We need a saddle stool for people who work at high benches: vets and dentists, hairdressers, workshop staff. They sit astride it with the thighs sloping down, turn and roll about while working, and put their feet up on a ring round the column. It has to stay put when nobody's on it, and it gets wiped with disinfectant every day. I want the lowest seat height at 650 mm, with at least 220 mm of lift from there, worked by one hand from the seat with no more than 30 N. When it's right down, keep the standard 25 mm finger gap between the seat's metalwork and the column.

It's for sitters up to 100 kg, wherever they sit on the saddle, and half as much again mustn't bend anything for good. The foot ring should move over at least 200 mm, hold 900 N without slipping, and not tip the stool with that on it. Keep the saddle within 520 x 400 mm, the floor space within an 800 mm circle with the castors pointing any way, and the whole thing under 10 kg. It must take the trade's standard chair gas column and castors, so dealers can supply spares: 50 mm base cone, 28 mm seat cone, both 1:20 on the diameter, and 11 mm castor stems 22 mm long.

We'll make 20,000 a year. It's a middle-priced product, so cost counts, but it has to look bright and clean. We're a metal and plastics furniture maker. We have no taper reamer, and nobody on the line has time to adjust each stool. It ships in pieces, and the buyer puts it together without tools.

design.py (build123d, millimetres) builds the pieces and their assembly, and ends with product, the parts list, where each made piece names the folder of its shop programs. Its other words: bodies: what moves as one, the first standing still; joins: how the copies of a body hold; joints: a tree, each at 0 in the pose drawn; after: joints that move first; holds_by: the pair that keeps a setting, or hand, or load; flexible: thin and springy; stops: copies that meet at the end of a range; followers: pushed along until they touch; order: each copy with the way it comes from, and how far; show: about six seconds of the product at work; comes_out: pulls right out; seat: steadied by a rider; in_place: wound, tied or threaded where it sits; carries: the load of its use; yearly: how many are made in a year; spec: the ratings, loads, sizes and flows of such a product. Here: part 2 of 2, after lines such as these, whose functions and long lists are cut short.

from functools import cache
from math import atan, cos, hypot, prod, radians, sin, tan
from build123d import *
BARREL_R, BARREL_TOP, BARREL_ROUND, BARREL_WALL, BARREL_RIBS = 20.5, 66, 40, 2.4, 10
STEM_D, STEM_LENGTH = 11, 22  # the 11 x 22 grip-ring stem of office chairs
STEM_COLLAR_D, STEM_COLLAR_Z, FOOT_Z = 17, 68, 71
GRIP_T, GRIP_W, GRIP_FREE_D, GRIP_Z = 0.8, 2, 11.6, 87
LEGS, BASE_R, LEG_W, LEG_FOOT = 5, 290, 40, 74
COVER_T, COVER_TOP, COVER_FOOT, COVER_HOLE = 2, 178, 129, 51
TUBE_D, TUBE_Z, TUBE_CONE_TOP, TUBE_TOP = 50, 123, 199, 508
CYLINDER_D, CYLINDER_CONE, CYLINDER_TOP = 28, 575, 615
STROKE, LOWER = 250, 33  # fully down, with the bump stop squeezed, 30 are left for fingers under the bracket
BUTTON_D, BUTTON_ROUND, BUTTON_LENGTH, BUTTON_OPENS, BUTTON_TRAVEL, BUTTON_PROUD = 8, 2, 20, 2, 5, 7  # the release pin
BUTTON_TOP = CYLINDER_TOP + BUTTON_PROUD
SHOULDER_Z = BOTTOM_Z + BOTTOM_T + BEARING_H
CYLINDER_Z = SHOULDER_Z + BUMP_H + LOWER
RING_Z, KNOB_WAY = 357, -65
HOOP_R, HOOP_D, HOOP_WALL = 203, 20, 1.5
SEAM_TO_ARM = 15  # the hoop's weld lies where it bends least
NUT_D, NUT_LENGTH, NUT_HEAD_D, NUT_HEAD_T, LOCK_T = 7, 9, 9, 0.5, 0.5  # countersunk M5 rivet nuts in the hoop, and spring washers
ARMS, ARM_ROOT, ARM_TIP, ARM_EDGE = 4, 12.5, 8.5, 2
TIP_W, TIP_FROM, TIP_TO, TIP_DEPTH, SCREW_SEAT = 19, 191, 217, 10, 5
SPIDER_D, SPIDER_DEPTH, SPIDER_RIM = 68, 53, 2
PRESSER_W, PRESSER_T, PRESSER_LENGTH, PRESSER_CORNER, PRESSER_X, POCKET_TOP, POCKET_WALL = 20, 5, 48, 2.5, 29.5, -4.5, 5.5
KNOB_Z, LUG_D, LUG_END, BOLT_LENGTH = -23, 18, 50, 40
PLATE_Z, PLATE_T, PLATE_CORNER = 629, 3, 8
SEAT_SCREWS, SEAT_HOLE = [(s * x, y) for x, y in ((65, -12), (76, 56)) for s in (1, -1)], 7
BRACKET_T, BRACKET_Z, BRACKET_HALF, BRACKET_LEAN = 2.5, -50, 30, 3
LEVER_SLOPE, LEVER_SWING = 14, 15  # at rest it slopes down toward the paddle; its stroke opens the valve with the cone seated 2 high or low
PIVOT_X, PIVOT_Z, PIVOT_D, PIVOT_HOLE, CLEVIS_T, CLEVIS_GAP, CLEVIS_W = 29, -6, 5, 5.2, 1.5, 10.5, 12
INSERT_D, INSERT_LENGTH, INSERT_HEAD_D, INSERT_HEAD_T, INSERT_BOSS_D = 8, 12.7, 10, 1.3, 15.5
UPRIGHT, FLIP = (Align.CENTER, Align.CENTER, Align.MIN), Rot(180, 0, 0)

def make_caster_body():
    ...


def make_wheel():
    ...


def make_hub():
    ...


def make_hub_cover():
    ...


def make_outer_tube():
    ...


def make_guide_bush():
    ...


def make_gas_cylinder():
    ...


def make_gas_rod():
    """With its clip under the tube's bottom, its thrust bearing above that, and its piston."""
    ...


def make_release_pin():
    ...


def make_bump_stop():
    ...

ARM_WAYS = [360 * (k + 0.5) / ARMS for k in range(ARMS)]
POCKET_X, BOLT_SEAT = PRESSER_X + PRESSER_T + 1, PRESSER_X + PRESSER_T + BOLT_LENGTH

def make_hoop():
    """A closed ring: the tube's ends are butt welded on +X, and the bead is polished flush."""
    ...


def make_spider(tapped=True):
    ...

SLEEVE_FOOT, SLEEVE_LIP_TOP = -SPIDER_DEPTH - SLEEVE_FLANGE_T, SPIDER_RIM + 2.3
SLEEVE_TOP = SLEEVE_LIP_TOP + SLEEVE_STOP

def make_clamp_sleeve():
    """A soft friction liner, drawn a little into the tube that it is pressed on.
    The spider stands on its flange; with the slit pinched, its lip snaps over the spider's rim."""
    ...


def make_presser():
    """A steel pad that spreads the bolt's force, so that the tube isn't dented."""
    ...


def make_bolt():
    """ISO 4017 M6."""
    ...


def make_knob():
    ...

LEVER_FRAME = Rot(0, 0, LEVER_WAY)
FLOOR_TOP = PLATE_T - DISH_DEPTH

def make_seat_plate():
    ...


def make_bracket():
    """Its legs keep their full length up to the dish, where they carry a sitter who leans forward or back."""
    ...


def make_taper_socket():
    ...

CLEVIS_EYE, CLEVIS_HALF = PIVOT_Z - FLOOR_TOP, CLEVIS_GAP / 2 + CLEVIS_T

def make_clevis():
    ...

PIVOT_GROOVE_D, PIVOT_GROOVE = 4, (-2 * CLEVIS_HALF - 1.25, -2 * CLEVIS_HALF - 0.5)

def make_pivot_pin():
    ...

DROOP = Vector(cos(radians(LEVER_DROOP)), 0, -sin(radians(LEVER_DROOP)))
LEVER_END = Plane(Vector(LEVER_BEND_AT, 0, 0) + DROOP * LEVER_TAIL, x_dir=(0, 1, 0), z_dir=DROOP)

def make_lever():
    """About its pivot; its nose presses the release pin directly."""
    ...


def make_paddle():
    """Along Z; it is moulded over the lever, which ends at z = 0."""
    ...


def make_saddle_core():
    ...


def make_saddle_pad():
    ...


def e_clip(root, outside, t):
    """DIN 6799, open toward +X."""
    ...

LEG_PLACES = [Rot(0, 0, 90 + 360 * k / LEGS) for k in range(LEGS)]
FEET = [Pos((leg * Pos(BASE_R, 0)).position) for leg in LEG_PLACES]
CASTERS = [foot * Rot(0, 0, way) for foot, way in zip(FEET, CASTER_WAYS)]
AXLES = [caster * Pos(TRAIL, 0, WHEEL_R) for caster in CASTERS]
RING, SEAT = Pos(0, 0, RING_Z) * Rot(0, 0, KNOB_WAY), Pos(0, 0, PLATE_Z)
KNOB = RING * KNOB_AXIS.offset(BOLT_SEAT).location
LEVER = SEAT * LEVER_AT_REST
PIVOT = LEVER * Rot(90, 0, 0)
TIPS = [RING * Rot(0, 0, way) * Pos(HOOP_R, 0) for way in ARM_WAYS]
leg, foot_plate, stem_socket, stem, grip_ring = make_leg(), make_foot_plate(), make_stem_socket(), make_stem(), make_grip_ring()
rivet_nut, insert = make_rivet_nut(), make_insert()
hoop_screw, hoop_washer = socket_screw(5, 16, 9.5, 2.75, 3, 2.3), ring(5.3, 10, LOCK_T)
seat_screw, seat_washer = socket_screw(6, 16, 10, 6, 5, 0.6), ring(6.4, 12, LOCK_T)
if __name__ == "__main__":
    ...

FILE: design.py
    assembly = Compound(children=[
        Location() * make_hub(),  # Hub-1
        *[place * leg for place in LEG_PLACES],  # Leg
        *[place * Pos(BASE_R, 0, LEG_FOOT) * foot_plate for place in LEG_PLACES],  # Foot plate
        *[foot * Pos(0, 0, FOOT_Z) * stem_socket for foot in FEET],  # Stem socket
        LEG_PLACES[0] * make_hub_cover(),  # Hub cover-1
        *[foot * stem for foot in FEET],  # Stem
        *[foot * Pos(0, 0, GRIP_Z) * grip_ring for foot in FEET],  # Grip ring
        *[place * make_caster_body() for place in CASTERS],  # Caster body
        *[place * Rot(way, 0, 0) * make_wheel() for place in AXLES for way in (90, -90)],  # Wheel
        Location() * make_outer_tube(),  # Outer tube-1
        Pos(0, 0, TUBE_TOP) * make_guide_bush(),  # Guide bush-1
        Pos(0, 0, SHOULDER_Z) * make_bump_stop(),  # Bump stop-1
        Location() * make_gas_rod(),  # Gas spring rod-1
        Location() * make_gas_cylinder(),  # Gas spring cylinder-1
        Pos(0, 0, BUTTON_TOP) * make_release_pin(),  # Release pin-1
        RING * make_spider(),  # Spider-1
        RING * make_clamp_sleeve(),  # Clamp sleeve-1
        RING * Pos(0, 0, HOOP_D / 2) * Rot(0, 0, ARM_WAYS[1] - SEAM_TO_ARM) * make_hoop(),  # Hoop-1
        *[tip * rivet_nut for tip in TIPS],  # Rivet nut
        *[tip * Pos(0, 0, -SCREW_SEAT - LOCK_T) * hoop_washer for tip in TIPS],  # Hoop washer
        *[tip * Pos(0, 0, -SCREW_SEAT - LOCK_T) * FLIP * hoop_screw for tip in TIPS],  # Hoop screw
        RING * Pos(PRESSER_X, 0, PRESSER_LENGTH / 2 - SPIDER_DEPTH) * Rot(0, 90, 0) * make_presser(),  # Presser-1
        KNOB * make_bolt(),  # Knob bolt-1
        KNOB * make_knob(),  # Knob-1
        SEAT * make_seat_plate(),  # Seat plate-1
        SEAT * Pos(0, 0, BRACKET_Z) * make_bracket(),  # Bracket-1
        SEAT * make_taper_socket(),  # Taper socket-1
        SEAT * LEVER_FRAME * Pos(PIVOT_X, 0, FLOOR_TOP) * Rot(0, 0, 90) * make_clevis(),  # Clevis-1
        LEVER * make_lever(),  # Lever-1
        LEVER * LEVER_END.location * make_paddle(),  # Paddle-1
        PIVOT * Pos(0, 0, CLEVIS_HALF) * make_pivot_pin(),  # Pivot pin-1
        PIVOT * Pos(0, 0, CLEVIS_HALF + PIVOT_GROOVE[0]) * Rot(0, 0, -90) * e_clip(PIVOT_GROOVE_D, 9, 0.7),  # Pivot clip-1
        SEAT * Pos(0, 0, PLATE_T) * make_saddle_core(),  # Saddle core-1
        SEAT * Pos(0, 0, PLATE_T) * make_saddle_pad(),  # Saddle pad-1
        *[SEAT * Pos(*at, PLATE_T) * insert for at in SEAT_SCREWS],  # Insert
        *[SEAT * Pos(*at, -LOCK_T) * seat_washer for at in SEAT_SCREWS],  # Seat washer
        *[SEAT * Pos(*at, -LOCK_T) * FLIP * seat_screw for at in SEAT_SCREWS],  # Seat screw
    ])


def made(folder, material, finish, **more):
    return {"folder": folder, "material": material, "finish": finish, **more}


def tapped(d, pitch, start, end):
    return [{"male": False, "d": d, "pitch": pitch, "from": start, "to": end}]


def copies(name, count):
    return [f"{name}-{k + 1}" for k in range(count)]


def put(names, way, travel):
    return {"put": [names] if isinstance(names, str) else names, "from": way, "travel": travel}


def along(place, way):
    """A direction of the piece at this place, in the stool's frame."""
    return (place * Pos(*way)).position - place.position


UP, DOWN, EACH = [0, 0, 1], [0, 0, -1], range(1, LEGS + 1)
BLACK, DARK, PAINT = "#2b2b2c plastic", "#3e3d3e plastic", "#262626 paint"
GAS_LIFT = {"bought": f"self-locking gas lift actuator for chairs, complete, class 3, 350 N, stroke {STROKE} mm, chromed {TUBE_D} mm tube {TUBE_TOP - TUBE_Z} mm long, {CYLINDER_TOP - CYLINDER_Z} mm cylinder with {CYLINDER_D} mm cone, "
                      f"swivel bearing, release pin stands {BUTTON_PROUD} mm proud and opens at {BUTTON_OPENS} of {BUTTON_TRAVEL} mm", "material": "steel", "finish": "chrome"}
CASTER = {"bought": f"twin-wheel chair castor 55 mm, EN 12529 type H, braked when unloaded, {STEM_D} x {STEM_LENGTH} grip-ring stem", "material": "PA6", "finish": DARK}
ACROSS = [along(axle, (0, 1, 0)) for axle in AXLES]
GAS_LIFT_PARTS = ["Outer tube-1", "Guide bush-1", "Bump stop-1", "Gas spring rod-1", "Gas spring cylinder-1", "Release pin-1"]
KNOB_OUT, LEVER_OUT, PIVOT_OUT = along(KNOB, UP), along(LEVER, (1, 0, 0)), along(PIVOT, UP)
RING_DOWN, RING_UP = COVER_TOP - SLEEVE_FOOT - RING_Z, TUBE_TOP - SLEEVE_TOP - RING_Z

product = {
    "name": "Saddle stool with gas lift and foot ring",
    "yearly": 20000,
    "pieces": {
        "Hub": made("hub", "mild steel S235", "chrome"),
        "Leg": made("leg", "structural steel S355", "chrome"),
        "Foot plate": made("foot_plate", "mild steel S235", "chrome"),
        "Stem socket": made("stem_socket", "mild steel S235", "chrome"),
        "Hub cover": made("hub_cover", "ABS", "chrome"),
        "Stem": {**CASTER, "material": "steel", "finish": "zinc steel", "grams": 35},
        "Grip ring": {**CASTER, "material": "spring steel", "finish": "steel", "flexible": True, "grams": 0.4},
        "Caster body": {**CASTER, "grams": 55},
        "Wheel": {**CASTER, "grams": 18},
        "Outer tube": {**GAS_LIFT, "grams": 735},
        "Guide bush": {**GAS_LIFT, "material": "acetal (POM)", "finish": BLACK, "grams": 60},
        "Bump stop": {**GAS_LIFT, "material": "rubber", "finish": "black rubber", "grams": 4},
        "Gas spring rod": {**GAS_LIFT, "grams": 220},
        "Gas spring cylinder": {**GAS_LIFT, "grams": 625},
        "Release pin": {**GAS_LIFT, "grams": 5},
        "Spider": made("spider", "aluminium A380", PAINT, threads=tapped(6, 1, [LUG_END, 0, KNOB_Z], [POCKET_X, 0, KNOB_Z])),
        "Clamp sleeve": made("clamp_sleeve", "TPU", BLACK),  # 60 Shore D
        "Presser": made("presser", "mild steel S235", "zinc steel"),
        "Hoop": made("hoop", "mild steel S235", "chrome"),
        "Rivet nut": {"bought": "knurled countersunk rivet nut M5, 7 mm hole, grip 1.5 to 4", "material": "steel", "finish": "zinc steel", "grams": 1.5,
                      "threads": tapped(5, 0.8, [0, 0, 3], [0, 0, NUT_LENGTH])},
        "Hoop washer": {"bought": "DIN137 M5"},
        "Hoop screw": {"bought": "ISO7380 M5x16"},
        "Knob bolt": {"bought": f"ISO4017 M6x{BOLT_LENGTH}"},
        "Knob": made("knob", "PA6", BLACK),
        "Seat plate": made("seat_plate", "structural steel S355", PAINT),
        "Bracket": made("bracket", "mild steel S235", PAINT),
        "Taper socket": made("taper_socket", "mild steel S235", PAINT),
        "Clevis": made("clevis", "steel DC01", PAINT),
        "Lever": made("lever", "structural steel S355", "blackened steel"),
        "Paddle": made("paddle", "PA6-GF30", BLACK),
        "Pivot pin": made("pivot_pin", "cold-heading steel C10C", "zinc steel"),
        "Pivot clip": {"bought": "DIN6799 4"},
        "Saddle core": made("saddle_core", "PA6-GF30", BLACK),
        "Saddle pad": made("saddle_pad", "foam", DARK),  # self-skinning polyurethane
        "Insert": {"bought": f"headed knurled heat-set insert M6 x {INSERT_LENGTH}", "material": "brass", "finish": "brass", "grams": 3,
                   "threads": tapped(6, 1, [0, 0, 0], [0, 0, INSERT_LENGTH])},
        "Seat washer": {"bought": "DIN137 M6"},
        "Seat screw": {"bought": "ISO4762 M6x16"},
    },
    "bodies": {
        "frame": ["Hub-1"],
        "rod": ["Gas spring rod-1", "Bump stop-1"],
        "seat": ["Gas spring cylinder-1", "Taper socket-1", "Seat plate-1", "Bracket-1", "Clevis-1", "Pivot pin-1", "Pivot clip-1", "Saddle core-1", "Saddle pad-1",
                 *copies("Insert", 4), *copies("Seat washer", 4), *copies("Seat screw", 4)],
        "release pin": ["Release pin-1"],
        "lever": ["Lever-1", "Paddle-1"],
        "foot ring": ["Spider-1", "Clamp sleeve-1", "Presser-1", "Hoop-1", *copies("Rivet nut", ARMS), *copies("Hoop washer", ARMS), *copies("Hoop screw", ARMS)],
        "knob": ["Knob bolt-1", "Knob-1"],
        **{f"caster {k}": [f"Caster body-{k}"] for k in EACH},
        **{f"wheel {k + 1}": [wheel] for k, wheel in enumerate(copies("Wheel", 2 * LEGS))},
    },
    "joins": [  # the welds are MIG fillets; their beads aren't drawn
        *[join for k in EACH for join in (
            [f"Leg-{k}", "Hub-1", "weld"], [f"Leg-{k}", f"Leg-{k % LEGS + 1}", "weld"], [f"Foot plate-{k}", f"Leg-{k}", "weld"],
            [f"Stem socket-{k}", f"Foot plate-{k}", "weld"], [f"Grip ring-{k}", f"Stem socket-{k}", "snap"])],
        ["Outer tube-1", "Hub-1", "press"], ["Taper socket-1", "Gas spring cylinder-1", "press"],  # self-holding cones that the sitter drives home
        ["Guide bush-1", "Outer tube-1", "press"], ["Bump stop-1", "Gas spring rod-1", "press"],  # as the gas lift comes
        ["Hub cover-1", "Hub-1", "rests"],  # keyed by its fingers, and captive on the column
        ["Clamp sleeve-1", "Spider-1", "snap"], ["Knob-1", "Knob bolt-1", "overmould"], *[[nut, "Hoop-1", "crimp"] for nut in copies("Rivet nut", ARMS)],
        ["Taper socket-1", "Seat plate-1", "weld"], ["Taper socket-1", "Bracket-1", "weld"],
        ["Bracket-1", "Seat plate-1", "weld"],  # a 3 mm fillet along the outside of each leg, returned round both its ends
        ["Clevis-1", "Seat plate-1", "weld"], ["Paddle-1", "Lever-1", "overmould"], ["Saddle pad-1", "Saddle core-1", "overmould"],
        *[[insert, "Saddle core-1", "press"] for insert in copies("Insert", 4)],  # pressed in hot
    ],
    "joints": [
        # Seat and gas spring turn as one on the thrust bearing; in use the cylinder may also turn on its rod
        {"name": "swivel", "type": "hinge", "on": "frame", "moves": "rod", "at": [0, 0, SHOULDER_Z], "axis": UP},
        {"name": "lift", "type": "slide", "on": "rod", "moves": "seat", "at": [0, 0, CYLINDER_Z], "axis": UP, "range": [-LOWER, STROKE - LOWER],
         "after": {"lever": LEVER_SWING}, "holds_by": ["Gas spring cylinder-1", "Gas spring rod-1"]},
        {"name": "lever", "type": "hinge", "on": "seat", "moves": "lever", "at": PIVOT.position, "axis": PIVOT_OUT, "range": [0, LEVER_SWING], "holds_by": "hand"},
        {"name": "valve", "type": "slide", "on": "seat", "moves": "release pin", "at": [0, 0, BUTTON_TOP], "axis": UP, "range": [-BUTTON_TRAVEL, 0], "holds_by": "load"},
        {"name": "knob", "type": "screw", "on": "foot ring", "moves": "knob", "at": KNOB.position, "axis": KNOB_OUT, "pitch": 1, "range": [0, 6840], "comes_out": True},
        # At the top of its range the hoop stays 39 below a fully lowered saddle's wings
        {"name": "ring height", "type": "slide", "on": "frame", "moves": "foot ring", "at": [0, 0, RING_Z], "axis": UP, "range": [RING_DOWN, RING_UP],
         "after": {"knob": 360}, "holds_by": ["Clamp sleeve-1", "Outer tube-1"]},
        *[{"name": f"steer {k}", "type": "hinge", "on": "frame", "moves": f"caster {k}", "at": (FEET[k - 1] * Pos(0, 0, BARREL_TOP)).position, "axis": UP} for k in EACH],
        *[{"name": f"roll {k + 1}", "type": "hinge", "on": f"caster {k // 2 + 1}", "moves": f"wheel {k + 1}", "at": AXLES[k // 2].position, "axis": ACROSS[k // 2]} for k in range(2 * LEGS)],
    ],
    "stops": [
        {"joint": "lift", "at": -LOWER, "between": ["Gas spring cylinder-1", "Bump stop-1"]},
        {"joint": "lift", "at": STROKE - LOWER, "between": ["Gas spring cylinder-1", "Gas spring rod-1"]},
        {"joint": "lever", "at": 0, "between": ["Lever-1", "Saddle core-1"]},
        {"joint": "lever", "at": LEVER_SWING, "between": ["Lever-1", "Seat plate-1"]},
        {"joint": "ring height", "at": RING_DOWN, "between": ["Clamp sleeve-1", "Hub cover-1"]},
        {"joint": "ring height", "at": RING_UP, "between": ["Clamp sleeve-1", "Guide bush-1"]},
    ],
    "followers": [{"joint": "valve", "between": ["Release pin-1", "Lever-1"], "toward": 1}],

    "order": [
        {"put": ["Hub-1"]},
        *[step for k in EACH for step in (
            {"group": f"leg {k}", "steps": [{"put": [f"Foot plate-{k}"]}, put(f"Stem socket-{k}", UP, 10), put(f"Leg-{k}", UP, 40)]},
            put(f"@leg {k}", along(LEG_PLACES[k - 1], (1, 0, 0)), 30))],
        *[put([f"Stem-{k}", f"Grip ring-{k}", f"Caster body-{k}", f"Wheel-{2 * k - 1}", f"Wheel-{2 * k}"], DOWN, 30) for k in EACH],
        put("Hub cover-1", UP, 60),
        {"group": "column", "steps": [
            {"put": GAS_LIFT_PARTS},
            {"group": "foot ring", "steps": [
                {"put": ["Hoop-1"]}, put(copies("Rivet nut", ARMS), DOWN, 15), put("Spider-1", DOWN, 20), put(copies("Hoop washer", ARMS), DOWN, 15),
                put(copies("Hoop screw", ARMS), DOWN, 25), put("Presser-1", DOWN, 55), put("Clamp sleeve-1", DOWN, 115),
                {"group": "knob", "steps": [{"put": ["Knob bolt-1"]}, put("Knob-1", KNOB_OUT, 35)]},  # it is moulded in place
                put("@knob", KNOB_OUT, 25)]},
            put("@foot ring", DOWN, 300)]},
        put("@column", UP, 70),
        {"group": "seat", "steps": [
            {"group": "saddle", "steps": [{"put": ["Saddle core-1"]}, put(copies("Insert", 4), DOWN, 15), {"put": ["Saddle pad-1"], "in_place": "poured"}]},
            {"group": "mechanism", "steps": [
                {"put": ["Bracket-1"]}, put("Taper socket-1", UP, 40), put("Seat plate-1", UP, 15), put("Clevis-1", UP, 25),
                {"group": "lever", "steps": [{"put": ["Lever-1"]}, put("Paddle-1", along(LEVER, DROOP), 35)]},  # it is moulded in place
                put("@lever", LEVER_OUT, 110), put("Pivot pin-1", PIVOT_OUT, 19), put("Pivot clip-1", UP, 20)]},
            {"put": ["@saddle"]}, put("@mechanism", DOWN, 120),
            put(copies("Seat washer", 4), DOWN, 150), put(copies("Seat screw", 4), DOWN, 150)]},  # each washer goes in on its screw
        put("@seat", UP, 150),  # the buyer pushes it on; nothing has to be set
    ],
    "show": [
        {"move": {"lever": LEVER_SWING}, "seconds": 0.4},
        {"move": {"lift": STROKE - LOWER}, "seconds": 1.2},
        {"move": {"lever": 0}, "seconds": 0.3},
        {"move": {"knob": 360}, "seconds": 0.5},
        {"move": {"ring height": 90}, "seconds": 0.8},
        {"move": {"knob": 0}, "seconds": 0.5},
        {"move": {"swivel": 360, **{f"steer {k}": 360 for k in EACH}, **{f"roll {k + 1}": 360 for k in range(2 * LEGS)}}, "seconds": 2.3},
    ],
    "carries": [{"on": ["Saddle pad-1"], "newtons": 1000}],
    "seat": "Saddle pad-1",
    "spec": {"grams": 8900, "loads": [{"on": "Hoop-1", "newtons": 900, "way": DOWN}],
             "work": [{"drive": "lever", "by": "finger", "out": "valve", "travel": BUTTON_OPENS, "newtons": 120}]},
}
